A firm that rents out gantry handling robots needs a right-angle planetary gearbox for their servo axes. The robots go to packing and assembly lines for a few weeks at a time. Hirers run them in shifts, hit the emergency stop often and send them back dusty. Between hires the firm's own workshop changes motors with hand keys, and it must be able to do so without opening the gears. The gearbox hangs by its output face in any position, and nobody will top up its lubricant.

The firm and its sister depots take 1,500 a year. The maker is a machining and gear-cutting shop. It cannot grind tooth flanks after hardening, and it has no machine for generating bevel teeth.

| Need | Target or limit |
|---|---|
| Ratio | 25:1 |
| Output torque | 100 N m rated, 200 N m in an emergency stop |
| Load on output shaft | 1,000 N radial at mid-length, 800 N axial |
| Motor | 750 W servo, 3,000 rpm, 2.4 N m steady, 7.2 N m peak |
| Backlash at output | at most 15 arcmin |
| Bearing life at rated load | 15,000 h |
| Size, shaft included | 100 × 215 × 250 mm |
| Mass | at most 7 kg |
| Housing temperature | -10 to 80 °C |
| Protection, motor fitted | IP54 |
| Motor side | plain 19 mm shaft up to 40 mm long, 70 mm pilot, four M6 on a 90 mm circle |
| Output side | 20 h7 shaft ending 43 mm above the face, 6 mm key; 68 h7 pilot; eight M6 on an 80 mm circle |
| Works cost | at most €650 |

---

**What the axis asks of the gears**

At 3,000 rpm in, the output turns at 120 rpm. With 94% efficiency assumed, 100 N m out needs 100 / (25 × 0.94) = 4.3 N m in. The motor's 7.2 N m peak covers that; its steady 2.4 N m gives 56 N m. Rated torque is therefore an acceleration load. The emergency stop, at 200 N m, sets the strength.

**Where to turn the corner**

| Layout | What it leads to | Result |
|---|---|---|
| Bevels at the motor, two planetary stages after | 55 mm bevels run at 8.6 m/s on flanks this shop can only mill; the extra stage adds 32 mm, about 255 mm high with this corner | rejected |
| Bevels at the output | five times the torque; for equal flank stress 55 mm grows to 55 × ∛5 = 94 mm, with no room for walls in 100 mm | rejected |
| One 10:1 stage with 2.5:1 bevels | the sun's pitch diameter falls to 64.8 / 9 = 7.2 mm, with about 1.4 times the flank stress | rejected |
| 5:1 stage, 1:1 bevels, 5:1 stage | bevels run at 600 rpm, 1.7 m/s, and carry about 20 N m | chosen |

**One gear set, used twice**

Both stages use an 18-tooth sun, three 27-tooth planets and a fixed 72-tooth ring of module 0.9, so 1 + 72/18 = 5. The second stage sizes them. The first is underloaded, but one hob and one broach serve both, which the cost aim favours.

Each second-stage pin carries 100,000 / (3 × 20.75) = 1,610 N. A carrier with a plate on both sides of the planets would hold the pins stiffer, but costs a second bored plate. One plate is enough for the pins' bending strength: 1,610 N at 9 mm bends the 12 mm stub to about 85 MPa, or 170 MPa in a stop; hardened 100Cr6 yields above 1,500 MPa, which leaves room for the shoulder's notch. Pins and holes are measured and paired so that each pin is at least 0.028 mm larger than its hole; unpaired, u6 in H6 can leave only 0.022 mm, too little to stop a pin rocking.

The ring gears are part of the case. Their 70 mm registers, tie screws on an 80 mm circle and 90 mm outside leave 2.25 mm of steel on each side of every screw hole. A separate sleeve round them would use up the width.

**Bevels that can be set**

The spiral mitre pair has 20 teeth, module 2.75 and a 12 mm face. Its flanks are milled with a ball cutter, crowned 0.01 mm and smoothed by vibration. Contact stress is estimated at 830 MPa rated and 1,180 MPa in a stop.

Each bevel shaft runs in two 7204 B bearings, back to back across a housing shoulder. A shim under each leg, 0.1 to 0.5 mm thick, sets its bevel's distance from the crossing, so housing lengths need no tight tolerance.

**Output shaft**

Shaft and carrier are one piece. A 7205 B and a 7005 B bearing, back to back with pressure centres 47 mm apart, take the side load. Torsion at the keyway reaches 200,000 / 1,430 mm³ = 140 MPa in a stop. The key's flanks carry 10 kN / (19 × 2.5 mm) = 210 MPa rated and 420 MPa in a stop, so the driven pulley needs a steel hub. Whether key and keyway stand frequent stops must still be worked out; the shaft has room for a 32 mm key.

**Motor change with the gears shut**

A collar closes four sleeve fingers on the motor shaft. Its M5 screw at 7 N m pulls about 7 kN. With that force on each side of the shaft and friction of 0.1, it holds 2 × 0.1 × 7,000 × 0.0095 = 13 N m, against 8.5 N m in a stop. A 4 mm key reaches the screw through a plugged hole, once the motor has turned the screw under it. A lip seal behind the hub bearings keeps the grease in when the adapter comes off.

**Case and torque path**

The housings hold roughly 2 kg of aluminium. Steel would add about 4 kg and break the mass limit. Dies for six different castings are hard to pay back at 1,500 a year, so the housings are cut from bar or billet.

The front joint carries the whole output reaction. Eight M5 screws hold 8 × 7,000 × 0.1 × 0.04 = 224 N m by friction, against 200 N m. Uneven tightening and the sealant on the faces can use up that 12%, so the hold isn't shown: the dowel's share must be worked out, or dowels added. Spigots centre the pieces and dowels fix their angle; in the ring gears and the housings on them, the dowels enter radial slots.

| Pieces | Material | Process |
|---|---|---|
| Corner block | 6061-T6 | milled, anodised |
| Intermediate, front and input housings, input flange | 6061-T6 | turned, milled, anodised |
| Motor adapter | 6061-T6 | milled, turned, anodised |
| Seal support ring | 6061-T6 | turned |
| Ring gears | 42CrMo4, pre-treated | turned, drilled, broached |
| Suns, planets | 16MnCr5 | turned, hobbed, carburised; shank or bore ground |
| Bevels | 16MnCr5 | turned, teeth milled, carburised, bore and back ground |
| Planet pins | 100Cr6 | turned, hardened, ground |
| Output shaft, input carrier, transfer shaft, hub | 42CrMo4 | turned, milled or slit, ground |
| Clamp collar, spacers, end washers | C45 | turned; spacers ground |
| Bevel shims | stainless 304 | laser-cut |

Pre-treated rings need no hardening afterwards, so they stay round. Suns and planets are sorted into sets by span after hardening, since their flanks cannot be ground.

**Bought parts and cables**

Eight ball bearings, eight O-rings for their seats, six needle cages, thrust washers, circlips, shims, keys, dowels, screws, the lip seal and the plug are standard. There are no cables or hoses. Feedback and brake belong to the motor; the gears can be driven backwards, so a hanging load needs that brake. It leaves with the motor, so a vertical axis is propped from below, with its load resting on the prop, before the clamp screw is loosened. A sheet packed with each gearbox must put this first; it isn't in the model yet.

**Assembly and service**

1. Pair the planet pins with their holes, lay an O-ring in each bearing's seat, and build the transfer, bevel, output and input units on the bench.
2. Pick the shims. Screw the output leg to the block, roll the input leg into mesh, then drive its dowel through into the block and screw it on.
3. Check bevel contact and backlash while the mesh can still be corrected.
4. Fill each gear room one third with synthetic grease. Fit rings and end units.
5. Fit collar, adapter, plug and output key.

The leg screws lie under the ring gears. Resetting a bevel later means taking that leg's end housing and ring gear off first; on the input side the motor and its adapter come off before them.

**Check against the brief**

| Target | Verdict |
|---|---|
| 25:1 | met: 5 × 1 × 5 |
| 100 N m rated | to be tested |
| 200 N m in a stop | to be tested; front joint and output key are still open; some 150 MPa of grip is needed to stop a planet pin rocking; the loosest unpaired fit would give about 125, the loosest pair gives 125 × 0.028 / 0.022 = 159 (estimates); before release, the loosest pair must be tried in many such stops |
| 1,000 N radial, 800 N axial | to be tested; output bearings estimated at 90,000 h |
| Motor | met for acceleration: 4.3 of 7.2 N m; the drive must be limited to 4.3 N m, since 7.2 N m gives 169 N m out; the steady 2.4 N m gives only 56 N m out, and the firm has yet to say if that is enough |
| 15 arcmin | to be tested; estimate 12.6, or 13.6 with hobbing errors |
| 15,000 h | to be tested; second-stage needles estimated at 29,000 h with equal sharing, 21,000 h if one planet takes a tenth more |
| Size | met: 90 × 193 × 223 mm, of 100 × 215 × 250 mm |
| 7 kg | to be weighed; first estimate 5.3 kg, pieces add up to about 6.1 kg |
| -10 to 80 °C | missed: the hub bearings' grip is gone above about 30 °C, and above about 70 °C so is the front bearing's 0.03 mm grip in aluminium, 50 K above room temperature (the loose end of N7 can leave none even at 20 °C, so rings and seats must be paired); O-rings in the seats then hold the outer rings against creep, but before release the angular contact bearings' preload must be worked out for a loose outer ring and the gearbox run at -10 and 80 °C |
| IP54 | to be tested |
| Any position, no refilling | to be tested; greased for life |
| Motor change | met: plug, clamp screw and four motor screws, with a vertical axis propped first; the adapter also comes off without opening the gears |
| Motor and output faces | sizes met: 19 mm bore ending 40.5 mm behind the motor face, 70 mm pilot, four M6 on 90 mm; 20 mm shaft ending at 43 mm, 6 mm key, 68 mm pilot, eight M6 on 80 mm; the h7 limits must still be added to the model's tolerances |
| €650 | not costed; served by the shared gear set, single-plate carriers, unground flanks and the absence of casting dies |

No gear floats to even out the load, so planet sharing depends on the spigot fits and the sorted sets. The hub bearings' outer rings have only 0.005 mm of grip, which is gone some 10 K above room temperature; the circlip then holds them endways but does not stop them creeping round. That is left to an O-ring of 1.5 mm cord in each seat, squeezed by 0.3 mm. At 750 W the losses are about 45 W; the temperature they cause is still to be measured. The model does not yet have the preload for loose outer rings.

design.py (build123d, millimetres) builds the pieces and their assembly, and ends with product, the parts list, where each made piece names the folder of its shop programs. Its other words: bodies: what moves as one, the first standing still; joins: how the copies of a body hold; joints: a tree, each at 0 in the pose drawn; couples: gears, screws, belts and cables; order: each copy with the way it comes from, and how far; show: about six seconds of the product at work; stands: false if it is held, hung or bolted down; mounted: what a wall, door or bench holds; planet: wheels on a carrier; part_of: the larger machine; carries: the load of its use; yearly: how many are made in a year; spec: the ratings, loads, sizes and flows of such a product; tolerances: datums, sizes and fits that matter, by piece. Part 1 of 2:

FILE: design.py
"""Right-angle planetary gearbox, 90 mm frame, 25:1: planetary stage, spiral mitre pair, planetary stage."""

from math import acos, asin, atan, cos, log, pi, radians, sin, tan

from build123d import *


# ---- Frame, edges and fits
BODY = 90
AXIS_HEIGHT = BODY / 2
EDGE = 0.5  # lead-in on turned edges
SMALL_EDGE = 0.3
SLIP = 0.03  # off a spigot
RING_SLIP = 0.01  # off the spigots that centre a ring gear on its sun and its carrier
BEARING_GRIP = 0.01  # on a journal, k5
BORE_GRIP = 0.03  # off an angular contact bearing's seat, N7: aluminium grips up to 70 C, and the spacers are ground to suit the fit
HUB_BORE_GRIP = 0.005  # off the seat of the hub's thin bearings, K7
PRESS = 0.02  # off a P9 keyway
GEAR_GRIP = 0.03  # on a bevel's ground seat, which is also keyed and clamped
SUN_GRIP = 0.045  # on a sun's ground shank, u6 in H6, pressed in dry: the fit alone carries its torque
PIN_GRIP = 0.045  # u6 in H6, each pin paired with its hole to leave at least 0.028
GROOVE_W = {1.0: 1.1, 1.2: 1.3, 1.5: 1.6, 1.75: 1.85}  # DIN 471 and 472, by the circlip's thickness

# ---- Screws of class 12.9, the M5 tightened to 7 N m and the M6 to 12, and dowels
PITCH = {3: 0.5, 5: 0.8, 6: 1.0, 8: 1.0}
CLEARANCE = {5: 5.5, 6: 6.6}
HEADS = {3: (5.5, 2.5), 5: (8.5, 4), 6: (10, 5)}  # ISO 4762: head, key
DRILL_PAST = 3  # pitches of core hole under a thread
SCREW, SCREW_SINK_D, SCREW_THREAD = 5, 9, 11.5
JOINT_SCREW_L, JOINT_GRIP = 25, 16
TIE_CIRCLE, TIE_COUNT = 80, 8
TIE_START = 180 / TIE_COUNT
FRONT_TIE_L, INPUT_TIE_L, TIE_THREAD = 60, 50, 12.5
NOTCH_W, FRONT_NOTCH, INPUT_NOTCH = 9.5, 9, 6
LEG_CIRCLE, LEG_COUNT, LEG_START = 78, 4, 45  # screws under each ring gear hold the leg to the block
DOWEL_D, DOWEL_IN, LONG_DOWEL, SHORT_DOWEL = 4, 5, 35, 24
DOWEL_AT = (TIE_CIRCLE / 2, 0)
DOWEL_SLOT_W, DOWEL_SLOT_L, DOWEL_SLOT_DEPTH = DOWEL_D + SLIP, 5, DOWEL_IN + 1  # under each ring gear and under the housing on it
FLANGE_DOWEL_HOLE = 4.03  # a slip fit: the input leg turns into mesh first, and its dowel is then driven through it into the block
INPUT_TURN = 15  # of the input leg's hole pattern

# ---- Bought rings
FRONT_BEARING = (25, 52, 15, 33.6)  # 7205 B-2RS: bore, outside, width, inner ring's shoulder
REAR_BEARING = (25, 47, 12, 32)  # 7005 B-2RS, back to back with it: their pressure centres lie 47 apart
BEVEL_BEARING = (20, 47, 14, 30)  # 7204 B, in pairs back to back: pressure centres 45 apart
HUB_BEARING = (30, 47, 9, 35.2)  # 6906-2RS C3
CREEP_RING_T, CREEP_RING_W, CREEP_GROOVE_W = 1.2, 1.7, 2  # O-ring of 1.5 cord as squeezed in a bearing's seat: stops creep when warm aluminium lets go
OUTPUT_CLIP = (23.9, 1.2, 3.0, 4.4)  # DIN 471 25: groove, thickness, back, lug
HUB_CLIP = (28.6, 1.5, 3.5, 5.0)  # DIN 471 30
PIN_CLIP = (13.4, 1.0, 2.1, 3.5)  # DIN 471 14
INPUT_BORE_CLIP = (49.5, 1.75, -4.4, -6.4)  # DIN 472 47
SEAL_BORE, SEAL_D, SEAL_W, SEAL_LIP, SEAL_GRIP = 20, 30, 5, 0.15, 0.2  # seat and oversize to DIN 3760
OUTPUT_SHIM_D, OUTPUT_SHIM_T = 32, 0.2  # picked to fill the gap under the circlip, which keeps the preload
HUB_SHIM_T, INNER_SHIM_D, OUTER_SHIM_BORE = 0.5, 35, 37  # a pair, picked to take the end play out of the hub's bearings
RING_PLAY = 0.1  # of a washer or shim on its seat

# ---- Lengths of the housings
MID_AT, MID_L, RING_L, FRONT_L = 50, 26, 26, 33
FLANGE_AT, FLANGE_PLATE, FLANGE_L, INPUT_L, ADAPTER_L = 48, 10, 24, 19, 31
LEG_SHIM_T, LEG_SHIM_D, LEG_SHIM_PLAY = 0.3, 88, 0.4  # under each leg, picked from 0.1 to 0.5 to set its bevel

# ---- Stations, from the crossing of the axes
NECK, BLOCK_FACE = MID_AT - LEG_SHIM_T, FLANGE_AT - LEG_SHIM_T
OUT_RING_AT = MID_AT + MID_L
FRONT_AT = OUT_RING_AT + RING_L
OUTPUT_FACE = FRONT_AT + FRONT_L
IN_RING_AT = FLANGE_AT + FLANGE_L
INPUT_AT = IN_RING_AT + RING_L
ADAPTER_AT = INPUT_AT + INPUT_L
MOTOR_FACE = ADAPTER_AT + ADAPTER_L

# ---- Corner block
CORNER = 6.5
SLOPE_ANGLE = 40
SLOPE_FOOT, SLOPE_CHAMFER = 36, 9
ROOM_D, ROOM_CONE, ROOM_FLOOR = 68, 29, 4  # bores of both legs, each ending in a 45 degree cone
ROOM_FLOOR_D = ROOM_D - 2 * (ROOM_CONE - ROOM_FLOOR)
SUMP_D, SUMP_BELOW, SUMP_CORNER = 67, 8, 9  # grease room beside the mesh, milled in as far as the output axis
SPIGOT_D, SPIGOT_L = 70, 2  # into the ring gears

# ---- Planetary stages, both alike
MODULE, PRESSURE_ANGLE, THINNING = 0.9, 20, 0.015  # 12.6 arcmin of backlash at the output: spur teeth 6.6, needles 4, bevels 2
SUN_TEETH, PLANET_TEETH, PLANETS = 18, 27, 3  # sorted into sets by span after hardening, their flanks unground
RING_TEETH = SUN_TEETH + 2 * PLANET_TEETH
SUN_SHIFT, PLANET_SHIFT = 0.1, 0.5  # modules; the planet keeps a rim of 1.2 tooth depths over its needles
RING_SHIFT = SUN_SHIFT + 2 * PLANET_SHIFT
STAGE_RATIO = 1 + RING_TEETH / SUN_TEETH
PIN_CIRCLE = 41.5  # on which the shifted teeth mesh, at 23.5 degrees
RING_TIP_D, RING_TEETH_FROM, RING_TEETH_TO = 65.2, 2.5, 20.5
PLANET_ROOM, PLANET_FLOAT = 17, 0.3
THRUST_D, THRUST_T = 20, 0.5
NEEDLES, NEEDLE_D, NEEDLE_PLAY, CAGE_W = 15, 2, 0.02, 16.6  # K14x18x17, with the play of an h5 pin in a G6 bore
PIN_D, PIN_STUB_D, PIN_TAIL = 14, 12, 2.5  # pressed home on its shoulder
PLANET_BORE = PIN_D + 2 * NEEDLE_D + NEEDLE_PLAY
CARRIER_D, CARRIER_T, CARRIER_DISH_D, CARRIER_DISH, CARRIER_ROOM_D = 64, 11.5, 20, 4, 66
INPUT_SCALLOP_D, OUTPUT_SCALLOP_D, SCALLOP_CIRCLE = 36, 26, 68  # between the pins, for less inertia and a way for the grease
CARRIER_HOLLOW_D, CARRIER_HOLLOW_L = 12, 38
PIN_REACH = PLANET_ROOM + 2 * THRUST_T
SUN_W, SUN_SHANK_D, SUN_SHANK_L = PIN_REACH, 12, 14
OUT_CARRIER_AT = OUT_RING_AT + RING_TEETH_FROM + PLANET_ROOM + THRUST_T
IN_CARRIER_AT = IN_RING_AT + RING_TEETH_TO - PLANET_ROOM - THRUST_T

# ---- Spiral mitre pair and its shafts
BEVEL_MODULE, BEVEL_TEETH, BEVEL_FACE, SPIRAL_ANGLE, BEVEL_BACKLASH = 2.75, 20, 12, 35, 0.08  # flanks bear 830 MPa at the rated torque, 1,180 in a stop
BEVEL_ADDENDUM, BEVEL_CROWN = 0.85 * BEVEL_MODULE, 0.01  # each flank falls away toward toe and heel
BEVEL_FLANK, BEVEL_DEDENDUM = 1.8, 2.8  # round roots for a ball cutter, and flanks smoothed by vibration, not lapped
PITCH_CONE = radians(45)
HEEL = BEVEL_MODULE * BEVEL_TEETH / 2 / sin(PITCH_CONE)
TOE = HEEL - BEVEL_FACE
SPIRAL_LEAD = pi * (HEEL + TOE) / tan(radians(SPIRAL_ANGLE))
BEVEL_FRONT, BEVEL_WEB, BEVEL_BACK, BEVEL_BORE, BEVEL_D = 17.5, 31, 32, 17, 56
SHOULDER_D, STUB_L = 26, 14
BEVEL_KEY, BEVEL_KEY_L, BEVEL_KEY_SUNK, BEVEL_KEYWAY = 5, 12, 3, 2.3  # DIN 6885
END_SCREW, END_SCREW_L, END_THREAD, END_WASHER_D, END_WASHER_T = 6, 12, 10.5, 22, 4
SPACER_L, RACE_STOP_D = 3, 41
NEAR_BEARING_AT = BEVEL_BACK
FAR_BEARING_AT = NEAR_BEARING_AT + BEVEL_BEARING[2] + SPACER_L
BEARINGS_END = FAR_BEARING_AT + BEVEL_BEARING[2]
TRANSFER_NOSE_D, TRANSFER_NOSE_L, SUN_SEAT_L, VENT_D = 20, 4, 17, 5  # the vent lets the air out from under the sun
LEG_SPIGOT_L, LEG_NOSE_D, LEG_WEB = 4, 55, 4

# ---- Output face: 68 h7 pilot, M6 on an 80 circle, 20 h7 shaft with a DIN 6885 key
PILOT_D, PILOT_H = 68, 3
MOUNT_SCREW, MOUNT_THREAD = 6, 12
SHAFT_D, SHAFT_OUT, SHAFT_STEP = 20, 43, 5
KEY, KEY_L, KEY_SUNK, KEY_FROM_END = 6, 25, 3.5, 5
SHAFT_THREAD = 16  # M6 in the shaft's end
OUTPUT_TURN = -60
OUTPUT_SHOULDER_D, FRONT_BEARING_SUNK, FRONT_STOP_D, FRONT_STOP_L = 29, 1, 42, 2
FRONT_BEARING_AT = OUTPUT_FACE + PILOT_H - FRONT_BEARING_SUNK - FRONT_BEARING[2]
FRONT_STOP_AT = FRONT_BEARING_AT - FRONT_STOP_L
REAR_BEARING_AT = FRONT_STOP_AT - REAR_BEARING[2]
OUTPUT_CLIP_AT = FRONT_BEARING_AT + FRONT_BEARING[2] + OUTPUT_SHIM_T
SHAFT_L = OUTPUT_FACE + SHAFT_OUT - OUT_CARRIER_AT
KEY_Z = SHAFT_L - KEY_FROM_END - KEY_L / 2

# ---- Motor face of a 750 W servo: 70 pilot, M6 on a 90 circle, 19 F7 bore
MOTOR_PILOT_D, MOTOR_PILOT_DEPTH, MOTOR_CIRCLE, MOTOR_SHAFT_D = 70, 6, 90, 19
MOTOR_SHAFT_ROOM, MOTOR_SHAFT_PLAY, MOTOR_PILOT_PLAY = 40.5, 0.03, 0.08  # the loose pilot lets the motor centre on its own shaft
MOTOR_BORE, MOTOR_RECESS_D = MOTOR_SHAFT_D + MOTOR_SHAFT_PLAY, MOTOR_PILOT_D + MOTOR_PILOT_PLAY
ADAPTER_CORNER_D, ADAPTER_CONE, ADAPTER_MOUTH_D = 118, 11, 50
ADAPTER_WEB, ADAPTER_SPIGOT_L, ADAPTER_SLIP = 3, 3, 0.05  # the adapter slides off by hand for another motor
ACCESS_D, ACCESS_OFFSET = 12.5, 14
ACCESS_SEAT, ACCESS_DEPTH = 4, 17  # the plug's collar tightens on the seat, and the clamp screw's key passes the thread under it
PLUG, PLUG_L, PLUG_COLLAR_D, PLUG_COLLAR_H, PLUG_KEY, PLUG_SOCKET = 8, 8, 12, 3, 4, 5  # DIN 908 M8 x 1
COLLAR_D, COLLAR_L, COLLAR_SUNK, COLLAR_SLIT, COLLAR_TURN = 39, 14, 7, 1.2, 3
COLLAR_LIP, COLLAR_LIP_D = 1.5, 19.4
COLLAR_RELIEF_D, COLLAR_RELIEF_L = 23, 5  # leaves the roots of the sleeve's fingers free to bend
CLAMP_RADIUS, CLAMP_SEAT, CLAMP_SCREW_L = 14.8, 6, 14
BALANCE_D, BALANCE_DEPTH, BALANCE_ANGLES = 5.5, 10, (0, 35)
SLEEVE_D, SLEEVE_L, SLEEVE_SLIT, SLEEVE_SLIT_L = 22, 13, 1, 12.5  # two crossed slits leave four fingers
KEEPER, KEEPER_L, KEEPER_SINK_D, KEEPER_SEAT, KEEPER_Z = 3, 6, 6, 16, 9  # a screw sunk in the collar's rim
KEEPER_HOLE_D = 3.2  # its tip stands free in the sleeve: the loose collar stays on, slit over slit
HUB_SHOULDER_D, HUB_NOSE_L = 32.5, 9.5  # the closed bore circlip passes over the shoulder
SEAL_RING_L, SEAL_NOSE_D, SEAL_STOP_D, SEAL_STOP, SEAL_ROOM_D = 8, 38, 24, 1, 42
INPUT_BOSS_D, INPUT_BOSS_END, INPUT_ROOM = 55, 31, 14
COLLAR_AT = MOTOR_FACE - COLLAR_SUNK - COLLAR_L
CLAMP_AT = COLLAR_AT + COLLAR_L / 2
HUB_AT = IN_CARRIER_AT + SUN_W
HUB_L = COLLAR_AT + COLLAR_L - COLLAR_LIP - HUB_AT
HUB_FLOOR = MOTOR_FACE - MOTOR_SHAFT_ROOM - HUB_AT
HUB_KEEPER_Z = COLLAR_AT + KEEPER_Z - HUB_AT
HUB_BEARING_AT = INPUT_AT + SEAL_RING_L
HUB_BEARINGS_END = HUB_BEARING_AT + 2 * HUB_BEARING[2] + HUB_SHIM_T
TRANSFER_AT = OUT_CARRIER_AT - SUN_W


def steps(start, *rows):
    """Turned steps (diameter, from, to), from a start and rows of (diameter, to)."""
    ends = [start] + [to for _, to in rows]
    return [(d, ends[k], to) for k, (d, to) in enumerate(rows)]


def clip_groove(clip, face, way=1):
    """The groove (diameter, from, to) of a circlip that lies against a face, on the side that way points to."""
    middle, width = face + way * clip[1] / 2, GROOVE_W[clip[1]]
    return (clip[0], middle - width / 2, middle + width / 2)


def leg_sections(station, length):
    """Outside and inside of a housing that carries a bevel shaft's bearings, from its joint with the block."""
    start = NEAR_BEARING_AT - station
    return (steps(start, (LEG_NOSE_D, -LEG_SPIGOT_L), (ROOM_D - SLIP, 0), (BODY, length), (SPIGOT_D - RING_SLIP, length + SPIGOT_L)),
            steps(start, (BEVEL_SEAT_D, FAR_BEARING_AT - SPACER_L - station), (RACE_STOP_D, FAR_BEARING_AT - station),
                  (BEVEL_SEAT_D, BEARINGS_END - station), (CARRIER_ROOM_D, length + SPIGOT_L)))


def bevel_shaft(station, head):
    """Head, shoulder, journal and bevel seat of a shaft that points from a station toward the crossing."""
    return steps(0, head, (SHOULDER_D, station - BEARINGS_END), (BEVEL_BEARING[0] + BEARING_GRIP, station - BEVEL_BACK - EDGE),
                 (BEVEL_BORE + GEAR_GRIP, station - BEVEL_BACK + STUB_L))


# ---- Turned sections, each along its piece's own z
FRONT_SEAT_D, REAR_SEAT_D, BEVEL_SEAT_D = (ring[1] - BORE_GRIP for ring in (FRONT_BEARING, REAR_BEARING, BEVEL_BEARING))
HUB_SEAT_D = HUB_BEARING[1] - HUB_BORE_GRIP
FRONT_OUTSIDE = steps(-SPIGOT_L, (SPIGOT_D - RING_SLIP, 0), (BODY, FRONT_L), (PILOT_D, FRONT_L + PILOT_H))
FRONT_INSIDE = steps(-SPIGOT_L, (CARRIER_ROOM_D, REAR_BEARING_AT - FRONT_AT), (REAR_SEAT_D, FRONT_STOP_AT - FRONT_AT),
                     (FRONT_STOP_D, FRONT_BEARING_AT - FRONT_AT), (FRONT_SEAT_D, FRONT_L + PILOT_H))
RING_OUTSIDE = steps(0, (BODY, RING_L))
RING_INSIDE = steps(0, (SPIGOT_D, RING_TEETH_FROM), (RING_TIP_D, RING_TEETH_TO), (SPIGOT_D, RING_L))
MID_OUTSIDE, MID_INSIDE = leg_sections(MID_AT, MID_L)
FLANGE_OUTSIDE, FLANGE_INSIDE = leg_sections(FLANGE_AT, FLANGE_L)
INPUT_OUTSIDE = steps(-SPIGOT_L, (SPIGOT_D - RING_SLIP, 0), (BODY, INPUT_L), (ROOM_D - ADAPTER_SLIP, INPUT_L + ADAPTER_SPIGOT_L),
                      (INPUT_BOSS_D, INPUT_BOSS_END))
INPUT_INSIDE = steps(-SPIGOT_L, (SEAL_NOSE_D + 1, 0), (HUB_SEAT_D, INPUT_BOSS_END))
INPUT_GROOVE = clip_groove(INPUT_BORE_CLIP, HUB_BEARINGS_END - INPUT_AT)
ADAPTER_FLOOR = ADAPTER_L - MOTOR_PILOT_DEPTH
ADAPTER_RIM = [(BODY / 2 - EDGE, 0), (ADAPTER_CORNER_D / 2, ADAPTER_CONE), (ADAPTER_CORNER_D / 2, ADAPTER_L)]
ADAPTER_INSIDE = steps(0, (ROOM_D, ADAPTER_FLOOR - ADAPTER_WEB), (ADAPTER_MOUTH_D, ADAPTER_FLOOR), (MOTOR_RECESS_D, ADAPTER_L))
SHAFT_OUTSIDE = steps(0, (CARRIER_D, CARRIER_T), (OUTPUT_SHOULDER_D, REAR_BEARING_AT - OUT_CARRIER_AT),
                      (FRONT_BEARING[0] + BEARING_GRIP, OUTPUT_FACE + SHAFT_STEP - OUT_CARRIER_AT), (SHAFT_D, SHAFT_L))
SHAFT_GROOVE_END = OUTPUT_CLIP_AT + OUTPUT_CLIP[1] - OUT_CARRIER_AT  # the preload holds the circlip against this wall
SHAFT_GROOVE = (OUTPUT_CLIP[0], SHAFT_GROOVE_END - GROOVE_W[OUTPUT_CLIP[1]], SHAFT_GROOVE_END)
CARRIER_OUTSIDE = bevel_shaft(IN_CARRIER_AT, (CARRIER_D, CARRIER_T))
TRANSFER_OUTSIDE = bevel_shaft(TRANSFER_AT, (TRANSFER_NOSE_D, TRANSFER_NOSE_L))
CARRIER_L, TRANSFER_L = CARRIER_OUTSIDE[-1][2], TRANSFER_OUTSIDE[-1][2]
TRANSFER_INSIDE = steps(0, (SUN_SHANK_D, SUN_SEAT_L))
HUB_OUTSIDE = steps(0, (SEAL_BORE, HUB_NOSE_L), (HUB_BEARING[0] + BEARING_GRIP, HUB_BEARINGS_END - HUB_AT),
                    (HUB_SHOULDER_D, HUB_L - SLEEVE_L), (SLEEVE_D - SLIP, HUB_L))
HUB_INSIDE = steps(0, (SUN_SHANK_D, HUB_FLOOR), (MOTOR_BORE, HUB_L))
HUB_GROOVE = clip_groove(HUB_CLIP, HUB_BEARING_AT - HUB_AT, -1)
COLLAR_OUTSIDE = steps(0, (COLLAR_D, COLLAR_L))
COLLAR_INSIDE = steps(0, (COLLAR_RELIEF_D, COLLAR_RELIEF_L), (SLEEVE_D, COLLAR_L - COLLAR_LIP), (COLLAR_LIP_D, COLLAR_L))
SEAL_RING_OUTSIDE = steps(-SPIGOT_L, (SEAL_NOSE_D, 0), (HUB_SEAT_D - SLIP, SEAL_RING_L))
SEAL_RING_INSIDE = steps(-SPIGOT_L, (SEAL_STOP_D, SEAL_STOP - SPIGOT_L), (SEAL_D, SEAL_STOP - SPIGOT_L + SEAL_W), (SEAL_ROOM_D, SEAL_RING_L))
SUN_OUTSIDE = steps(-SUN_SHANK_L, (SUN_SHANK_D + SUN_GRIP, 0), (MODULE * (SUN_TEETH + 2 + 2 * SUN_SHIFT), SUN_W))
PLANET_OUTSIDE = steps(0, (MODULE * (PLANET_TEETH + 2 + 2 * PLANET_SHIFT), PLANET_ROOM - PLANET_FLOAT))
PLANET_INSIDE = steps(0, (PLANET_BORE, PLANET_ROOM - PLANET_FLOAT))
PIN_OUTSIDE = steps(-PIN_REACH - PIN_TAIL, (PIN_D, 0), (PIN_STUB_D + PIN_GRIP, CARRIER_T))
PIN_GROOVE = clip_groove(PIN_CLIP, -PIN_REACH, -1)
BEVEL_INSIDE = steps(BEVEL_FRONT, (BEVEL_BORE, BEVEL_BACK))
BEVEL_SPACER = (BEVEL_BEARING[0] + 2 * RING_PLAY, SHOULDER_D, SPACER_L)  # bore, outside, and the length that is ground to set the preload
OUTPUT_SPACER = (FRONT_BEARING[0] + 2 * RING_PLAY, OUTPUT_SHOULDER_D, FRONT_STOP_L)
END_WASHER = (CLEARANCE[END_SCREW], END_WASHER_D, END_WASHER_T)


# ---- Shared features
def polar(radius, angle):
    return (radius * cos(angle), radius * sin(angle))


def circle_of(d, count, start=0):
    """Evenly spaced places on a circle."""
    return [polar(d / 2, radians(start + 360 * k / count)) for k in range(count)]


TIE_HOLES = circle_of(TIE_CIRCLE, TIE_COUNT, TIE_START)
MOUNT_HOLES = circle_of(TIE_CIRCLE, TIE_COUNT)
LEG_HOLES = circle_of(LEG_CIRCLE, LEG_COUNT, LEG_START)
INPUT_TIE_HOLES = circle_of(TIE_CIRCLE, TIE_COUNT, TIE_START + INPUT_TURN)
INPUT_LEG_HOLES = circle_of(LEG_CIRCLE, LEG_COUNT, LEG_START + INPUT_TURN)
INPUT_DOWEL_AT = polar(TIE_CIRCLE / 2, radians(INPUT_TURN))
ADAPTER_HOLES = circle_of(TIE_CIRCLE, 4, INPUT_TURN)
MOTOR_HOLES = circle_of(MOTOR_CIRCLE, 4, 45)
PIN_HOLES = circle_of(PIN_CIRCLE, PLANETS)


def contour(rows, bore=False, edge=EDGE):
    """The corners (r, z) of turned steps, with a chamfer on each edge that stands out."""
    side, points = -1 if bore else 1, []
    for k, (d, start, end) in enumerate(rows):
        drops = [side * (d - rows[n][0]) / 2 if 0 <= n < len(rows) else d for n in (k - 1, k + 1)]
        size = edge if end - start > 2 * edge else SMALL_EDGE
        if end - start <= 2 * size:  # a low land stays square
            drops = [0, 0]
        points += [(d / 2 - side * size, start), (d / 2, start + size)] if drops[0] > size else [(d / 2, start)]
        points += [(d / 2, end - size), (d / 2 - side * size, end)] if drops[1] > size else [(d / 2, end)]
    return points


def half_section(outside, inside=None, grooves=()):
    """The sketch to revolve between an outer and an inner contour; grooves are (diameter, from, to, open toward +1 or -1)."""
    inside = inside or [(0, outside[0][1]), (0, outside[-1][1])]
    with BuildSketch(Plane.XZ, mode=Mode.PRIVATE) as half:
        Polygon(*outside, *reversed(inside), align=None)
        for d, start, end, side in grooves:
            with Locations((d / 2, start)):
                Rectangle(d / 4, end - start, align=(Align.MIN if side > 0 else Align.MAX, Align.MIN), mode=Mode.SUBTRACT)
    return half.sketch


def turned(outside, inside=None, grooves=(), edge=EDGE):
    return half_section(contour(outside, edge=edge), inside and contour(inside, True, edge), grooves)


def holes(plane, places, d, depth=None):
    with Locations(plane), Locations(*places):
        Hole(d / 2, depth)


def tapped(plane, places, size, depth):
    holes(plane, places, size, depth)
    holes(plane, places, size - PITCH[size], depth + DRILL_PAST * PITCH[size])


def level(z):
    return Plane.XY.offset(z)


def tie_notches(z, start, depth):
    """Open seats for the heads of the tie screws."""
    with BuildSketch(level(z), mode=Mode.PRIVATE) as notches:
        with PolarLocations(TIE_CIRCLE / 2 + NOTCH_W / 2, TIE_COUNT, start):
            SlotCenterToCenter(NOTCH_W, NOTCH_W)
    extrude(notches.sketch, -depth, mode=Mode.SUBTRACT)


def dowel_slot(turn=0):
    """Lies along the radius: the spigot alone centres the piece, and the dowel only clocks it."""
    with BuildSketch(mode=Mode.PRIVATE) as slot:
        with PolarLocations(TIE_CIRCLE / 2, 1, turn):
            SlotOverall(DOWEL_SLOT_L, DOWEL_SLOT_W)
    extrude(slot.sketch, DOWEL_SLOT_DEPTH, mode=Mode.SUBTRACT)


def keyway(shaft_d, z, width, length, depth):
    with BuildSketch(Plane.YZ.offset(shaft_d / 2 - depth), mode=Mode.PRIVATE) as slot:
        with Locations((0, z)):
            SlotOverall(length, width - PRESS, rotation=90)
    extrude(slot.sketch, width, mode=Mode.SUBTRACT)


def hexagon(plane, flats):
    with BuildSketch(plane, mode=Mode.PRIVATE) as outline:
        RegularPolygon(flats / 2, 6, major_radius=False)
    return outline.sketch


def grease_room(floor, boss_d, reach):
    """A ring-shaped pocket round a bearing boss, from its floor out through the ring gear's side."""
    with BuildSketch(level(floor), mode=Mode.PRIVATE) as room:
        Circle(CARRIER_ROOM_D / 2)
        Circle(boss_d / 2, mode=Mode.SUBTRACT)
    extrude(room.sketch, reach, mode=Mode.SUBTRACT)


def creep_grooves(bearing, *seats):
    """Grooves for O-rings, half-way along the seats of a bearing's outer ring."""
    for start in seats:
        holes(level(start + bearing[2] / 2), [(0, 0)], bearing[1] + 2 * CREEP_RING_T, CREEP_GROOVE_W / 2)


def carrier_face(scallop_d):
    """The dish that clears the sun, the pins' seats, and the scallops between them."""
    Hole(CARRIER_DISH_D / 2, CARRIER_DISH)
    holes(level(0), PIN_HOLES, PIN_STUB_D)
    holes(level(0), circle_of(SCALLOP_CIRCLE, PLANETS, 180 / PLANETS), scallop_d)


def shaft_seat(end, d, depth):
    """A bore with a lead-in, in the end of a shaft."""
    with Locations(end):
        CounterSinkHole(d / 2, d / 2 + EDGE, depth, 90)


def bevel_seat(end):
    """The keyway under a bevel, and the thread for its end screw."""
    keyway(BEVEL_BORE, end - STUB_L / 2, BEVEL_KEY, BEVEL_KEY_L, BEVEL_KEY_SUNK)
    tapped(level(end), [(0, 0)], END_SCREW, END_THREAD)


def square_corners(stock=0):
    """The block's chamfered square, clockwise from its upper left."""
    half, flat = BODY / 2 + stock, BODY / 2 - CORNER + stock * tan(pi / 8)
    return [(-flat, half), (flat, half), (half, flat), (half, -flat), (flat, -half), (-flat, -half), (-half, -flat), (-half, flat)]


def chamfered_square(plane):
    with BuildSketch(plane, mode=Mode.PRIVATE) as square:
        Polygon(*reversed(square_corners()), align=None)
    return square.sketch


def gap_flank(teeth, shift, internal=False):
    """One involute flank of a tooth gap as (radius, angle from the gap's middle), from the inside outward."""
    pitch_radius, way = MODULE * teeth / 2, -1 if internal else 1
    base, middle = pitch_radius * cos(radians(PRESSURE_ANGLE)), pitch_radius + shift * MODULE
    width = MODULE * (pi / 2 - 2 * way * shift * tan(radians(PRESSURE_ANGLE))) + THINNING
    involute = lambda r: tan(acos(base / r)) - acos(base / r)
    inner = RING_TIP_D / 2 - 0.1 if internal else max(base, middle - 1.25 * MODULE)
    radii = [inner + (middle + 1.25 * MODULE - inner) * (k / 5) ** 1.5 for k in range(6)]
    return [(r, width / (2 * pitch_radius) + way * (involute(r) - involute(pitch_radius))) for r in radii]


def tooth_gaps(teeth, shift, internal=False):
    """All gaps of a spur gear. On +x an outer gear has a tooth and a ring has a gap."""
    flank, root = gap_flank(teeth, shift, internal), MODULE * (teeth / 2 + shift - 1.25)
    left, right = ([polar(r, way * angle) for r, angle in flank] for way in (1, -1))
    floor = [] if internal or flank[0][0] < root + 0.01 else [polar(root, way * flank[0][1]) for way in (1, -1)]
    with BuildSketch(mode=Mode.PRIVATE) as gap:
        with BuildLine():
            Spline(*left)
            Line(left[-1], right[-1])
            Spline(*right)
            Polyline(left[0], *floor, right[0])
        make_face()
    with BuildSketch(mode=Mode.PRIVATE) as gaps:
        with PolarLocations(0, teeth, 0 if internal else 180 / teeth):
            add(gap.sketch)
    return gaps.sketch


def bevel_gap():
    """A tooth gap as (cone angle, angle from its middle): a spherical involute from above the tip down, then half the round root."""
    base = asin(sin(PITCH_CONE) * cos(atan(tan(radians(PRESSURE_ANGLE)) / cos(radians(SPIRAL_ANGLE)))))
    involute = lambda cone: acos(cos(cone) / cos(base)) / sin(base) - acos(tan(base) / tan(cone))
    cone_at = lambda height: PITCH_CONE + atan(height / HEEL)
    at_pitch = (pi + BEVEL_BACKLASH / BEVEL_MODULE) / (2 * BEVEL_TEETH)
    top = BEVEL_ADDENDUM + EDGE
    cones = [cone_at(top - (top + BEVEL_FLANK) * k / 6) for k in range(7)]
    flank = [(cone, at_pitch + involute(cone) - involute(PITCH_CONE)) for cone in cones]
    root = [(cone_at(-BEVEL_FLANK - (BEVEL_DEDENDUM - BEVEL_FLANK) * sin(radians(a))), flank[-1][1] * cos(radians(a))) for a in (30, 60, 90)]
    return flank, root


def spiral(distance, hand):
    """How far the tooth has wound round the axis at a cone distance; the left-hand gear starts half a pitch on."""
    return hand * tan(radians(SPIRAL_ANGLE)) / sin(PITCH_CONE) * log(2 * distance / (HEEL + TOE)) + (hand < 0) * pi / BEVEL_TEETH


def gap_turn(distance, angle, side, hand):
    """Where a line of the gap lies round the axis, on side +1 or -1 of its middle, with the flank's crowning."""
    crown = BEVEL_CROWN * ((2 * distance - HEEL - TOE) / BEVEL_FACE) ** 2 / (distance * sin(PITCH_CONE))
    return spiral(distance, hand) + side * angle * (1 + crown / (pi / 2 / BEVEL_TEETH))


FACE_SLOPE, BACK_APEX = tan(PITCH_CONE + atan(BEVEL_ADDENDUM / HEEL)), HEEL / cos(PITCH_CONE)
BEVEL_RIM = [(BEVEL_FRONT * FACE_SLOPE, BEVEL_FRONT), (BEVEL_D / 2, BEVEL_D / 2 / FACE_SLOPE),
             (BEVEL_D / 2, BACK_APEX - BEVEL_D / 2), (BACK_APEX - BEVEL_WEB, BEVEL_WEB),
             (SHOULDER_D / 2, BEVEL_WEB), (SHOULDER_D / 2, BEVEL_BACK - EDGE), (SHOULDER_D / 2 - EDGE, BEVEL_BACK)]
SLOPE = Plane((0, -SLOPE_FOOT, -BODY / 2), x_dir=(1, 0, 0), z_dir=(0, cos(radians(SLOPE_ANGLE)), sin(radians(SLOPE_ANGLE))))


# ---- Housings
def make_corner_block():
    """Origin where the axes cross."""
    half = BODY / 2
    with BuildPart() as block:
        extrude(chamfered_square(Plane.XZ), BLOCK_FACE)
        with BuildSketch(level(-half)):
            Circle(half)
        extrude(amount=half + NECK)
        with BuildSketch(SLOPE):
            Polygon((half - SLOPE_CHAMFER, 0), (half + 1, -SLOPE_CHAMFER - 1), (half + 1, BODY), (-half - 1, BODY),
                    (-half - 1, -SLOPE_CHAMFER - 1), (SLOPE_CHAMFER - half, 0), align=None)
        extrude(amount=2 * BODY, both=True, mode=Mode.SUBTRACT)
        for plane, face, screws, dowel in ((Plane.XY, NECK, LEG_HOLES, DOWEL_AT), (Plane.XZ, BLOCK_FACE, INPUT_LEG_HOLES, INPUT_DOWEL_AT)):
            room = half_section([(ROOM_FLOOR_D / 2, ROOM_FLOOR), (ROOM_D / 2, ROOM_CONE), (ROOM_D / 2, face - EDGE), (ROOM_D / 2 + EDGE, face)])
            revolve(plane.location * room, Axis((0, 0, 0), plane.z_dir), mode=Mode.SUBTRACT)
            tapped(plane.offset(face), screws, SCREW, SCREW_THREAD)
            holes(plane.offset(face), [dowel], DOWEL_D, DOWEL_IN + 1)
        with BuildSketch(Plane.XZ) as sump:
            Circle(SUMP_D / 2)
            with Locations((0, -SUMP_BELOW)):
                Rectangle(BODY, BODY, align=(Align.CENTER, Align.MAX), mode=Mode.SUBTRACT)
            fillet(sump.vertices().group_by(Axis.Y)[0], SUMP_CORNER)
        extrude(amount=BLOCK_FACE, mode=Mode.SUBTRACT)
    return block.part


def leg_holes(length, ties, screws, dowel, dowel_hole):
    """Threads for the tie screws, sunk holes for the screws into the block, and the dowel's hole."""
    tapped(level(length), ties, SCREW, TIE_THREAD)
    holes(level(length), screws, SCREW_SINK_D, length - JOINT_GRIP)
    holes(level(length), screws, CLEARANCE[SCREW])
    holes(level(length), [dowel], dowel_hole)


def make_intermediate_housing():
    with BuildPart() as housing:
        revolve(turned(MID_OUTSIDE, MID_INSIDE), Axis.Z)
        creep_grooves(BEVEL_BEARING, NEAR_BEARING_AT - MID_AT, FAR_BEARING_AT - MID_AT)
        grease_room(LEG_WEB, LEG_NOSE_D, MID_L)
        leg_holes(MID_L, TIE_HOLES, LEG_HOLES, DOWEL_AT, DOWEL_D)
    return housing.part


def make_input_flange():
    with BuildPart() as flange:
        extrude(chamfered_square(Plane.XY), FLANGE_PLATE)
        chamfer(flange.faces().sort_by(Axis.Z)[0].edges(), EDGE)
        revolve(turned(FLANGE_OUTSIDE), Axis.Z)
        revolve(half_section(contour(FLANGE_INSIDE, True)), Axis.Z, mode=Mode.SUBTRACT)
        creep_grooves(BEVEL_BEARING, NEAR_BEARING_AT - FLANGE_AT, FAR_BEARING_AT - FLANGE_AT)
        grease_room(LEG_WEB, LEG_NOSE_D, FLANGE_L)
        leg_holes(FLANGE_L, INPUT_TIE_HOLES, INPUT_LEG_HOLES, INPUT_DOWEL_AT, FLANGE_DOWEL_HOLE)
    return flange.part


def make_front_housing():
    with BuildPart() as housing:
        revolve(turned(FRONT_OUTSIDE, FRONT_INSIDE), Axis.Z)
        creep_grooves(REAR_BEARING, REAR_BEARING_AT - FRONT_AT)
        creep_grooves(FRONT_BEARING, FRONT_BEARING_AT - FRONT_AT)
        tie_notches(FRONT_L, TIE_START, FRONT_NOTCH)
        holes(level(FRONT_L), TIE_HOLES, CLEARANCE[SCREW])
        tapped(level(FRONT_L), MOUNT_HOLES, MOUNT_SCREW, MOUNT_THREAD)
        dowel_slot()
    return housing.part


def make_input_housing():
    with BuildPart() as housing:
        revolve(turned(INPUT_OUTSIDE, INPUT_INSIDE, [(*INPUT_GROOVE, -1)]), Axis.Z)
        creep_grooves(HUB_BEARING, HUB_BEARING_AT - INPUT_AT, HUB_BEARING_AT + HUB_BEARING[2] + HUB_SHIM_T - INPUT_AT)
        grease_room(INPUT_ROOM, INPUT_BOSS_D, -INPUT_L)
        tie_notches(INPUT_L, TIE_START + INPUT_TURN, INPUT_NOTCH)
        holes(level(INPUT_L), INPUT_TIE_HOLES, CLEARANCE[SCREW])
        tapped(level(INPUT_L), ADAPTER_HOLES, SCREW, SCREW_THREAD)
        dowel_slot(INPUT_TURN)
    return housing.part


def make_motor_adapter():
    with BuildPart() as adapter:
        revolve(half_section(ADAPTER_RIM, contour(ADAPTER_INSIDE, True, SMALL_EDGE)), Axis.Z)
        Box(BODY, BODY, 3 * ADAPTER_L, mode=Mode.INTERSECT)
        chamfer(adapter.faces().sort_by(Axis.Z)[-1].outer_wire().edges(), SMALL_EDGE)
        tapped(level(ADAPTER_L), MOTOR_HOLES, MOUNT_SCREW, MOUNT_THREAD)
        holes(level(ADAPTER_L), ADAPTER_HOLES, SCREW_SINK_D, ADAPTER_L - JOINT_GRIP)
        holes(level(ADAPTER_L), ADAPTER_HOLES, CLEARANCE[SCREW])
        with Locations(Plane((ACCESS_OFFSET, BODY / 2, CLAMP_AT - ADAPTER_AT), z_dir=(0, 1, 0))):
            CounterBoreHole(PLUG / 2, ACCESS_D / 2, ACCESS_SEAT, ACCESS_DEPTH)
    return adapter.part


def make_seal_ring():
    with BuildPart() as ring:
        revolve(turned(SEAL_RING_OUTSIDE, SEAL_RING_INSIDE), Axis.Z)
    return ring.part


# ---- Gears
def make_ring_gear():
    with BuildPart() as ring:
        revolve(turned(RING_OUTSIDE, RING_INSIDE), Axis.Z)
        holes(level(RING_L), TIE_HOLES, CLEARANCE[SCREW])
        holes(level(RING_L), [DOWEL_AT], DOWEL_D)
        dowel_slot()
        extrude(tooth_gaps(RING_TEETH, RING_SHIFT, internal=True), RING_L, dir=(0, 0, 1), mode=Mode.SUBTRACT)
    return ring.part


def make_planet():
    with BuildPart() as planet:
        revolve(turned(PLANET_OUTSIDE, PLANET_INSIDE, edge=SMALL_EDGE), Axis.Z)
        extrude(tooth_gaps(PLANET_TEETH, PLANET_SHIFT), PLANET_ROOM, dir=(0, 0, 1), mode=Mode.SUBTRACT)
    return planet.part


def make_sun():
    with BuildPart() as sun:
        revolve(turned(SUN_OUTSIDE), Axis.Z)
        extrude(tooth_gaps(SUN_TEETH, SUN_SHIFT), SUN_W, dir=(0, 0, 1), mode=Mode.SUBTRACT)
    return sun.part


def spiral_bevel(hand):
    """Origin at the apex of the pitch cone."""
    flank, root = bevel_gap()
    first, last = BEVEL_FRONT - 1, BEVEL_WEB - 1
    with BuildPart(mode=Mode.PRIVATE) as gap:
        for z in (first + (last - first) * k / 7 for k in range(8)):
            side = lambda rows, way: [polar(z * tan(cone), gap_turn(z / cos(cone), angle, way, hand)) for cone, angle in rows]
            with BuildSketch(level(z)):
                with BuildLine():
                    Spline(*side(flank, 1))
                    Spline(*side(flank[-1:] + root, 1), *side(root[-2::-1] + flank[-1:], -1))
                    Spline(*side(flank[::-1], -1))
                    Line(side(flank, -1)[0], side(flank, 1)[0])
                make_face()
        loft()
    with BuildPart() as bevel:
        revolve(half_section(BEVEL_RIM, contour(BEVEL_INSIDE, True)), Axis.Z)
        with PolarLocations(0, BEVEL_TEETH):
            add(gap.part, mode=Mode.SUBTRACT)
        with BuildSketch(level(BEVEL_FRONT)):
            Rectangle(BEVEL_BORE / 2 + BEVEL_KEYWAY, BEVEL_KEY, align=(Align.MIN, Align.CENTER))
        extrude(amount=BEVEL_BACK, mode=Mode.SUBTRACT)
    return bevel.part


def make_driving_bevel():
    return spiral_bevel(-1)


def make_driven_bevel():
    return spiral_bevel(1)


# ---- Shafts
def make_output_shaft():
    """Shaft and carrier in one; origin on the carrier's face."""
    with BuildPart() as shaft:
        revolve(turned(SHAFT_OUTSIDE, grooves=[(*SHAFT_GROOVE, 1)]), Axis.Z)
        carrier_face(OUTPUT_SCALLOP_D)
        keyway(SHAFT_D, KEY_Z, KEY, KEY_L, KEY_SUNK)
        tapped(level(SHAFT_L), [(0, 0)], MOUNT_SCREW, SHAFT_THREAD)
    return shaft.part


def make_input_carrier():
    """Origin on the carrier's face."""
    with BuildPart() as carrier:
        revolve(turned(CARRIER_OUTSIDE), Axis.Z)
        carrier_face(INPUT_SCALLOP_D)
        Hole(CARRIER_HOLLOW_D / 2, CARRIER_HOLLOW_L)
        bevel_seat(CARRIER_L)
    return carrier.part


def make_transfer_shaft():
    """Origin on the sun's shoulder."""
    with BuildPart() as shaft:
        revolve(turned(TRANSFER_OUTSIDE), Axis.Z)
        shaft_seat(-Plane.XY, SUN_SHANK_D, SUN_SEAT_L)
        Hole(VENT_D / 2)
        bevel_seat(TRANSFER_L)
    return shaft.part


def make_input_hub():
    """Origin on the sun's shoulder."""
    with BuildPart() as hub:
        revolve(turned(HUB_OUTSIDE, grooves=[(*HUB_GROOVE, 1)]), Axis.Z)
        shaft_seat(-Plane.XY, SUN_SHANK_D, HUB_FLOOR)
        shaft_seat(level(HUB_L), MOTOR_BORE, HUB_L - HUB_FLOOR)
        holes(Plane((0, SLEEVE_D / 2, HUB_KEEPER_Z), z_dir=(0, 1, 0)), [(0, 0)], KEEPER_HOLE_D, SLEEVE_D / 2)
        with BuildSketch(level(HUB_L)):
            Rectangle(HUB_SHOULDER_D, SLEEVE_SLIT)
            Rectangle(SLEEVE_SLIT, HUB_SHOULDER_D)
        extrude(amount=-SLEEVE_SLIT_L, mode=Mode.SUBTRACT)
    return hub.part


def make_clamp_collar():
    with BuildPart() as collar:
        revolve(turned(COLLAR_OUTSIDE, COLLAR_INSIDE), Axis.Z)
        holes(level(COLLAR_L), [polar(CLAMP_RADIUS, radians(a)) for a in BALANCE_ANGLES], BALANCE_D, BALANCE_DEPTH)
        with Locations(Plane((0, COLLAR_D / 2, KEEPER_Z), z_dir=(0, 1, 0))):
            CounterBoreHole(KEEPER / 2, KEEPER_SINK_D / 2, COLLAR_D / 2 - KEEPER_SEAT, COLLAR_D / 2)
        for start, d in ((-COLLAR_D / 2, SCREW), (0, CLEARANCE[SCREW]), (CLAMP_SEAT, SCREW_SINK_D)):
            with BuildSketch(Plane.XZ.offset(start)):
                with Locations((-CLAMP_RADIUS, COLLAR_L / 2)):
                    Circle(d / 2)
            extrude(amount=COLLAR_D, mode=Mode.SUBTRACT)
        Box(COLLAR_D, COLLAR_SLIT, COLLAR_L, align=(Align.MAX, Align.CENTER, Align.MIN), mode=Mode.SUBTRACT)
    return collar.part


def make_planet_pin():
    with BuildPart() as pin:
        revolve(turned(PIN_OUTSIDE, grooves=[(*PIN_GROOVE, 1)], edge=SMALL_EDGE), Axis.Z)
    return pin.part


def plain_ring(bore, outside, length, edge=SMALL_EDGE):
    with BuildPart() as ring:
        revolve(turned(steps(0, (outside, length)), steps(0, (bore, length)), edge=edge), Axis.Z)
    return ring.part


def make_bevel_spacer():
    return plain_ring(*BEVEL_SPACER)


def make_output_spacer():
    return plain_ring(*OUTPUT_SPACER)


def make_end_washer():
    return plain_ring(*END_WASHER)


def make_bevel_shim():
    with BuildPart() as shim:
        add(make_shim(ROOM_D + LEG_SHIM_PLAY, LEG_SHIM_D, LEG_SHIM_T))
        holes(level(LEG_SHIM_T), LEG_HOLES, CLEARANCE[SCREW])
        holes(level(LEG_SHIM_T), [DOWEL_AT], DOWEL_D + LEG_SHIM_PLAY)
    return shim.part


# ---- Bought parts
def make_inner_ring(bearing):
    bore, _, width, shoulder = bearing
    return plain_ring(bore, shoulder, width, EDGE)


def make_outer_ring(bearing):
    """The outer ring, in one with the balls, the cage and any seals"""
    bore, outside, width, shoulder = bearing
    with BuildPart() as ring:
        add(plain_ring(shoulder + 0.4, outside, width, EDGE))
        for z in (0, width):
            holes(level(z), [(0, 0)], outside - (shoulder - bore) * 0.8, SMALL_EDGE)
    return ring.part


def make_creep_ring(bearing):
    """An O-ring as it lies squeezed between its groove and the bearing."""
    return plain_ring(bearing[1], bearing[1] + 2 * CREEP_RING_T, CREEP_RING_W)


def make_shim(bore, outside, thickness):
    with BuildPart() as shim:
        with BuildSketch():
            Circle(outside / 2)
            Circle(bore / 2, mode=Mode.SUBTRACT)
        extrude(amount=thickness)
    return shim.part


def make_needle_cage():
    with BuildPart() as cage:
        add(make_shim(PIN_D + NEEDLE_D / 2, PLANET_BORE - NEEDLE_D / 2, CAGE_W))
        with BuildSketch(level(1)):
            with PolarLocations((PIN_D + PLANET_BORE) / 4, NEEDLES):
                Circle(NEEDLE_D / 2)
        extrude(amount=CAGE_W - 2)
    return cage.part


def make_circlip(clip):
    """Back and lugs stand outward on a shaft clip and inward on a bore clip."""
    groove, thickness, back, lug = clip
    seat, eye = groove / 2, abs(lug) / 2
    with BuildPart() as ring:
        with BuildSketch():
            with Locations((-back / 4 * (back > 0), 0)):
                Circle(max(seat, seat + 0.75 * back))
            with Locations((-back / 4 * (back < 0), 0)):
                Circle(min(seat, seat + 0.75 * back), mode=Mode.SUBTRACT)
            eyes = [polar(seat + lug / 2, way * 1.4 * eye / (seat + lug / 2)) for way in (1, -1)]
            Rectangle(groove, 2 * eyes[0][1], align=(Align.MIN, Align.CENTER), mode=Mode.SUBTRACT)
            with Locations(*eyes):
                Circle(0.95 * eye)
                Circle(0.4 * eye, mode=Mode.SUBTRACT)
        extrude(amount=thickness)
    return ring.part


def make_lip_seal():
    """The lip faces the gears, toward z = 0."""
    lip, rim = SEAL_BORE / 2, (SEAL_D + SEAL_GRIP) / 2
    with BuildPart() as seal:
        with BuildSketch(Plane.XZ):
            Polygon((rim, 0), (rim, SEAL_W), (lip + 0.5, SEAL_W), (lip + 0.5, 3), (lip - SEAL_LIP, 1.5), (lip + 0.5, 0.5), (lip + 1.8, 0.5),
                    (lip + 1.8, SEAL_W - 1.2), (rim - 1.4, SEAL_W - 1.2), (rim - 1.4, 0), align=None)
        revolve(axis=Axis.Z)
    return seal.part


def make_screw(size, length):
    head, key = HEADS[size]
    with BuildPart() as screw:
        Cylinder(head / 2, size, align=(Align.CENTER, Align.CENTER, Align.MIN))
        Cylinder(size / 2, length, align=(Align.CENTER, Align.CENTER, Align.MAX))
        ends = screw.edges().filter_by(GeomType.CIRCLE).sort_by(Axis.Z)
        chamfer([ends[0], ends[-1]], size / 10)
        extrude(hexagon(level(size), key), -0.55 * size, mode=Mode.SUBTRACT)
    return screw.part


def make_dowel(length):
    with BuildPart() as dowel:
        revolve(turned(steps(0, (DOWEL_D, length)), edge=SMALL_EDGE), Axis.Z)
    return dowel.part


def make_key(width, length):
    """Lies along z, with its underside on x = 0."""
    with BuildPart() as key:
        with BuildSketch(Plane.YZ):
            SlotOverall(length, width, rotation=90)
        extrude(amount=width)
    return key.part


def make_access_plug():
    """Origin under its collar."""
    with BuildPart() as plug:
        revolve(turned(steps(-PLUG_L, (PLUG, 0), (PLUG_COLLAR_D, PLUG_COLLAR_H)), edge=SMALL_EDGE), Axis.Z)
        extrude(hexagon(level(PLUG_COLLAR_H), PLUG_KEY), -PLUG_SOCKET, mode=Mode.SUBTRACT)
    return plug.part


# ---- Places
def on_output(station, turn=0):
    return Location((0, 0, AXIS_HEIGHT + station), (0, 0, turn))


def on_input(station, turn=0):
    return Location((0, -station, AXIS_HEIGHT), (90, 0, turn))

FLIP = Rot(180, 0, 0)
LEGS = (on_input, on_output)
BLOCK_FACES = (on_input(BLOCK_FACE, INPUT_TURN), on_output(NECK))
RING_FACES = (on_input(INPUT_AT, INPUT_TURN), on_output(FRONT_AT))
STAGES = (on_input(IN_CARRIER_AT) * FLIP, on_output(OUT_CARRIER_AT, OUTPUT_TURN))  # on each carrier's face, the planets toward -z
COLLAR = on_input(COLLAR_AT, COLLAR_TURN)
PIN_PLACES = [stage * Pos(*hole) for stage in STAGES for hole in PIN_HOLES]
BEVEL_BEARING_PLACES = [leg(station) for leg in LEGS for station in (NEAR_BEARING_AT, FAR_BEARING_AT)]
HUB_BEARING_PLACES = [on_input(HUB_BEARING_AT + k * (HUB_BEARING[2] + HUB_SHIM_T)) for k in range(2)]
CREEP_RING_PLACES = [place * Pos(0, 0, (ring[2] - CREEP_RING_W) / 2) for ring, places in  # all on bearings of 47 outside
                     ((HUB_BEARING, HUB_BEARING_PLACES), (BEVEL_BEARING, BEVEL_BEARING_PLACES), (REAR_BEARING, [on_output(REAR_BEARING_AT)]))
                     for place in places]

if __name__ == "__main__":
    ring_gear, planet, sun, pin, cage = make_ring_gear(), make_planet(), make_sun(), make_planet_pin(), make_needle_cage()
    thrust_washer, pin_clip = make_shim(PIN_D + RING_PLAY, THRUST_D, THRUST_T), make_circlip(PIN_CLIP)
    joint_screw, front_tie, input_tie = (make_screw(SCREW, length) for length in (JOINT_SCREW_L, FRONT_TIE_L, INPUT_TIE_L))
    assembly = Compound(children=[
        on_output(0) * make_corner_block(),  # Corner block-1
        on_output(MID_AT) * make_intermediate_housing(),  # Intermediate housing-1
        on_output(FRONT_AT) * make_front_housing(),  # Front housing-1
        on_input(FLANGE_AT) * make_input_flange(),  # Input flange-1
        on_input(INPUT_AT) * make_input_housing(),  # Input housing-1
        on_input(ADAPTER_AT) * make_motor_adapter(),  # Motor adapter-1
        on_input(IN_RING_AT, INPUT_TURN) * ring_gear,  # Ring gear-1
        on_output(OUT_RING_AT) * ring_gear,  # Ring gear-2
        on_input(HUB_AT, COLLAR_TURN) * make_input_hub(),  # Input hub-1
        COLLAR * make_clamp_collar(),  # Clamp collar-1
        COLLAR * Location((0, KEEPER_SEAT, KEEPER_Z), (-90, 0, 0)) * make_screw(KEEPER, KEEPER_L),  # Keeper screw-1
        on_input(CLAMP_AT, COLLAR_TURN) * Location((-CLAMP_RADIUS, -CLAMP_SEAT, 0), (90, 0, 0)) * make_screw(SCREW, CLAMP_SCREW_L),  # Clamp screw-1
        *[place * make_inner_ring(HUB_BEARING) for place in HUB_BEARING_PLACES],  # Hub bearing inner
        *[place * make_outer_ring(HUB_BEARING) for place in HUB_BEARING_PLACES],  # Hub bearing outer
        on_input(HUB_BEARING_AT + HUB_BEARING[2]) * make_shim(HUB_BEARING[0] + RING_PLAY, INNER_SHIM_D, HUB_SHIM_T),  # Inner hub shim-1
        on_input(HUB_BEARING_AT + HUB_BEARING[2]) * make_shim(OUTER_SHIM_BORE, HUB_BEARING[1] - RING_PLAY, HUB_SHIM_T),  # Outer hub shim-1
        on_input(HUB_BEARING_AT - HUB_CLIP[1]) * make_circlip(HUB_CLIP),  # Hub circlip-1
        on_input(HUB_BEARINGS_END) * make_circlip(INPUT_BORE_CLIP),  # Input bore circlip-1
        on_input(INPUT_AT) * make_seal_ring(),  # Seal support ring-1
        on_input(INPUT_AT - SPIGOT_L + SEAL_STOP) * make_lip_seal(),  # Lip seal-1
        STAGES[0] * make_input_carrier(),  # Input carrier-1
        STAGES[1] * make_output_shaft(),  # Output shaft-1
        *[stage * Pos(0, 0, -SUN_W) * sun for stage in STAGES],  # Sun gear
        *[place * pin for place in PIN_PLACES],  # Planet pin
        *[place * Pos(0, 0, THRUST_T + PLANET_FLOAT / 2 - PIN_REACH) * planet for place in PIN_PLACES],  # Planet gear
        *[place * Pos(0, 0, -(PIN_REACH + CAGE_W) / 2) * cage for place in PIN_PLACES],  # Needle cage
        *[place * Pos(0, 0, -drop) * thrust_washer for drop in (THRUST_T, PIN_REACH) for place in PIN_PLACES],  # Thrust washer
        *[place * Pos(0, 0, -PIN_REACH - PIN_CLIP[1]) * pin_clip for place in PIN_PLACES],  # Pin circlip
        on_input(0) * make_driving_bevel(),  # Driving bevel gear-1
        on_output(0) * make_driven_bevel(),  # Driven bevel gear-1
        *[leg(BEVEL_BACK - STUB_L / 2) * Pos(BEVEL_BORE / 2 - BEVEL_KEY_SUNK, 0) * make_key(BEVEL_KEY, BEVEL_KEY_L) for leg in LEGS],  # Bevel key
        *[leg(BEVEL_FRONT - END_WASHER_T) * make_end_washer() for leg in LEGS],  # End washer
        *[leg(BEVEL_FRONT - END_WASHER_T) * FLIP * make_screw(END_SCREW, END_SCREW_L) for leg in LEGS],  # End screw
        *[face * make_bevel_shim() for face in BLOCK_FACES],  # Bevel shim
        *[place * make_inner_ring(BEVEL_BEARING) for place in BEVEL_BEARING_PLACES],  # Bevel bearing inner
        *[place * make_outer_ring(BEVEL_BEARING) for place in BEVEL_BEARING_PLACES],  # Bevel bearing outer
        *[leg(FAR_BEARING_AT - SPACER_L) * make_bevel_spacer() for leg in LEGS],  # Bevel spacer
        on_output(TRANSFER_AT) * FLIP * make_transfer_shaft(),  # Transfer shaft-1
        on_output(REAR_BEARING_AT) * make_inner_ring(REAR_BEARING),  # Carrier bearing inner-1
        on_output(REAR_BEARING_AT) * make_outer_ring(REAR_BEARING),  # Carrier bearing outer-1
        on_output(FRONT_BEARING_AT) * make_inner_ring(FRONT_BEARING),  # Output bearing inner-1
        on_output(FRONT_BEARING_AT) * make_outer_ring(FRONT_BEARING),  # Output bearing outer-1
        on_output(FRONT_STOP_AT) * make_output_spacer(),  # Output spacer-1
        on_output(OUTPUT_CLIP_AT - OUTPUT_SHIM_T) * make_shim(FRONT_BEARING[0] + RING_PLAY, OUTPUT_SHIM_D, OUTPUT_SHIM_T),  # Output shim-1
        on_output(OUTPUT_CLIP_AT) * make_circlip(OUTPUT_CLIP),  # Output circlip-1
        *[place * make_creep_ring(HUB_BEARING) for place in CREEP_RING_PLACES],  # Creep ring
        on_output(FRONT_BEARING_AT + (FRONT_BEARING[2] - CREEP_RING_W) / 2) * make_creep_ring(FRONT_BEARING),  # Output creep ring-1
        STAGES[1] * Pos(SHAFT_D / 2 - KEY_SUNK, 0, KEY_Z) * make_key(KEY, KEY_L),  # Output key-1
        *[on_input(FLANGE_AT + JOINT_GRIP) * Pos(*hole) * joint_screw for hole in INPUT_LEG_HOLES],  # Leg screw
        *[on_output(MID_AT + JOINT_GRIP) * Pos(*hole) * joint_screw for hole in LEG_HOLES],  # Leg screw
        *[on_input(ADAPTER_AT + JOINT_GRIP) * Pos(*hole) * joint_screw for hole in ADAPTER_HOLES],  # Adapter screw
        *[on_input(ADAPTER_AT - INPUT_NOTCH) * Pos(*hole) * input_tie for hole in INPUT_TIE_HOLES],  # Input tie screw
        *[on_output(OUTPUT_FACE - FRONT_NOTCH) * Pos(*hole) * front_tie for hole in TIE_HOLES],  # Front tie screw
        *[face * Pos(*DOWEL_AT, -DOWEL_IN) * make_dowel(LONG_DOWEL) for face in BLOCK_FACES],  # Leg dowel
        *[face * Pos(*DOWEL_AT, DOWEL_IN - SHORT_DOWEL) * make_dowel(SHORT_DOWEL) for face in RING_FACES],  # Ring dowel
        Location((ACCESS_OFFSET, -CLAMP_AT, BODY - ACCESS_SEAT)) * make_access_plug(),  # Access plug-1
    ])


# ---- The product
UP, DOWN, TO_MOTOR, TO_BLOCK = [0, 0, 1], [0, 0, -1], [0, -1, 0], [0, 1, 0]
RATED_TORQUE, RADIAL_LOAD, AXIAL_LOAD = 100, 1000, 800  # N m and N at the output; an emergency stop doubles the torque
RATIO = STAGE_RATIO ** 2
MOTOR_TORQUE = 7.2  # N m of a 750 W servo as it accelerates; its steady 2.4 gives 56 at the output
# L10 at these loads and 3,000 rpm in: second stage's needles 29,000 hours, bevel bearings 34,000, output bearings 90,000.
PLANET_RATIO = -SUN_TEETH / PLANET_TEETH * (1 - 1 / STAGE_RATIO)  # turns on the pin for a turn of the sun
ALUMINIUM, ALLOY_STEEL, GEAR_STEEL, CARBON_STEEL = "aluminium 6061-T6", "alloy steel 42CrMo4", "case-hardening steel 16MnCr5", "steel C45"
BLACK = "black anodised"  # the output face, the motor face and the seats are masked and stay bright


def copies(name, *numbers):
    return [f"{name}-{n}" for n in numbers]


def bearing(name, n):
    return [f"{name} bearing inner-{n}", f"{name} bearing outer-{n}"]


def made(folder, material, finish="steel", **more):
    return {"folder": folder, "material": material, "finish": finish, **more}


def bought(name, grams, finish="steel", material="steel", **more):
    return {"bought": name, "grams": grams, "finish": finish, "material": material, **more}


def circlip(name, grams):
    return bought(f"circlip {name}", grams, "blackened steel", "spring steel", flexible=True)


def thread(male, d, pitch, start, end):
    return [{"male": male, "d": d, "pitch": pitch, "from": [0, 0, start], "to": [0, 0, end]}]


def held_to(size, *points):
    return {"features": [{"at": list(point), "size": size} for point in points]}


def put(names, way, travel, **more):
    return {"put": [names] if isinstance(names, str) else names, "from": way, "travel": travel, **more}


def on_pins(numbers):
    """What a carrier takes round on its three pins; the needle cages also roll between pin and planet"""
    return [*copies("Planet pin", *numbers), *copies("Needle cage", *numbers), *copies("Pin circlip", *numbers),
            *copies("Thrust washer", *numbers, *(n + len(PIN_PLACES) for n in numbers))]
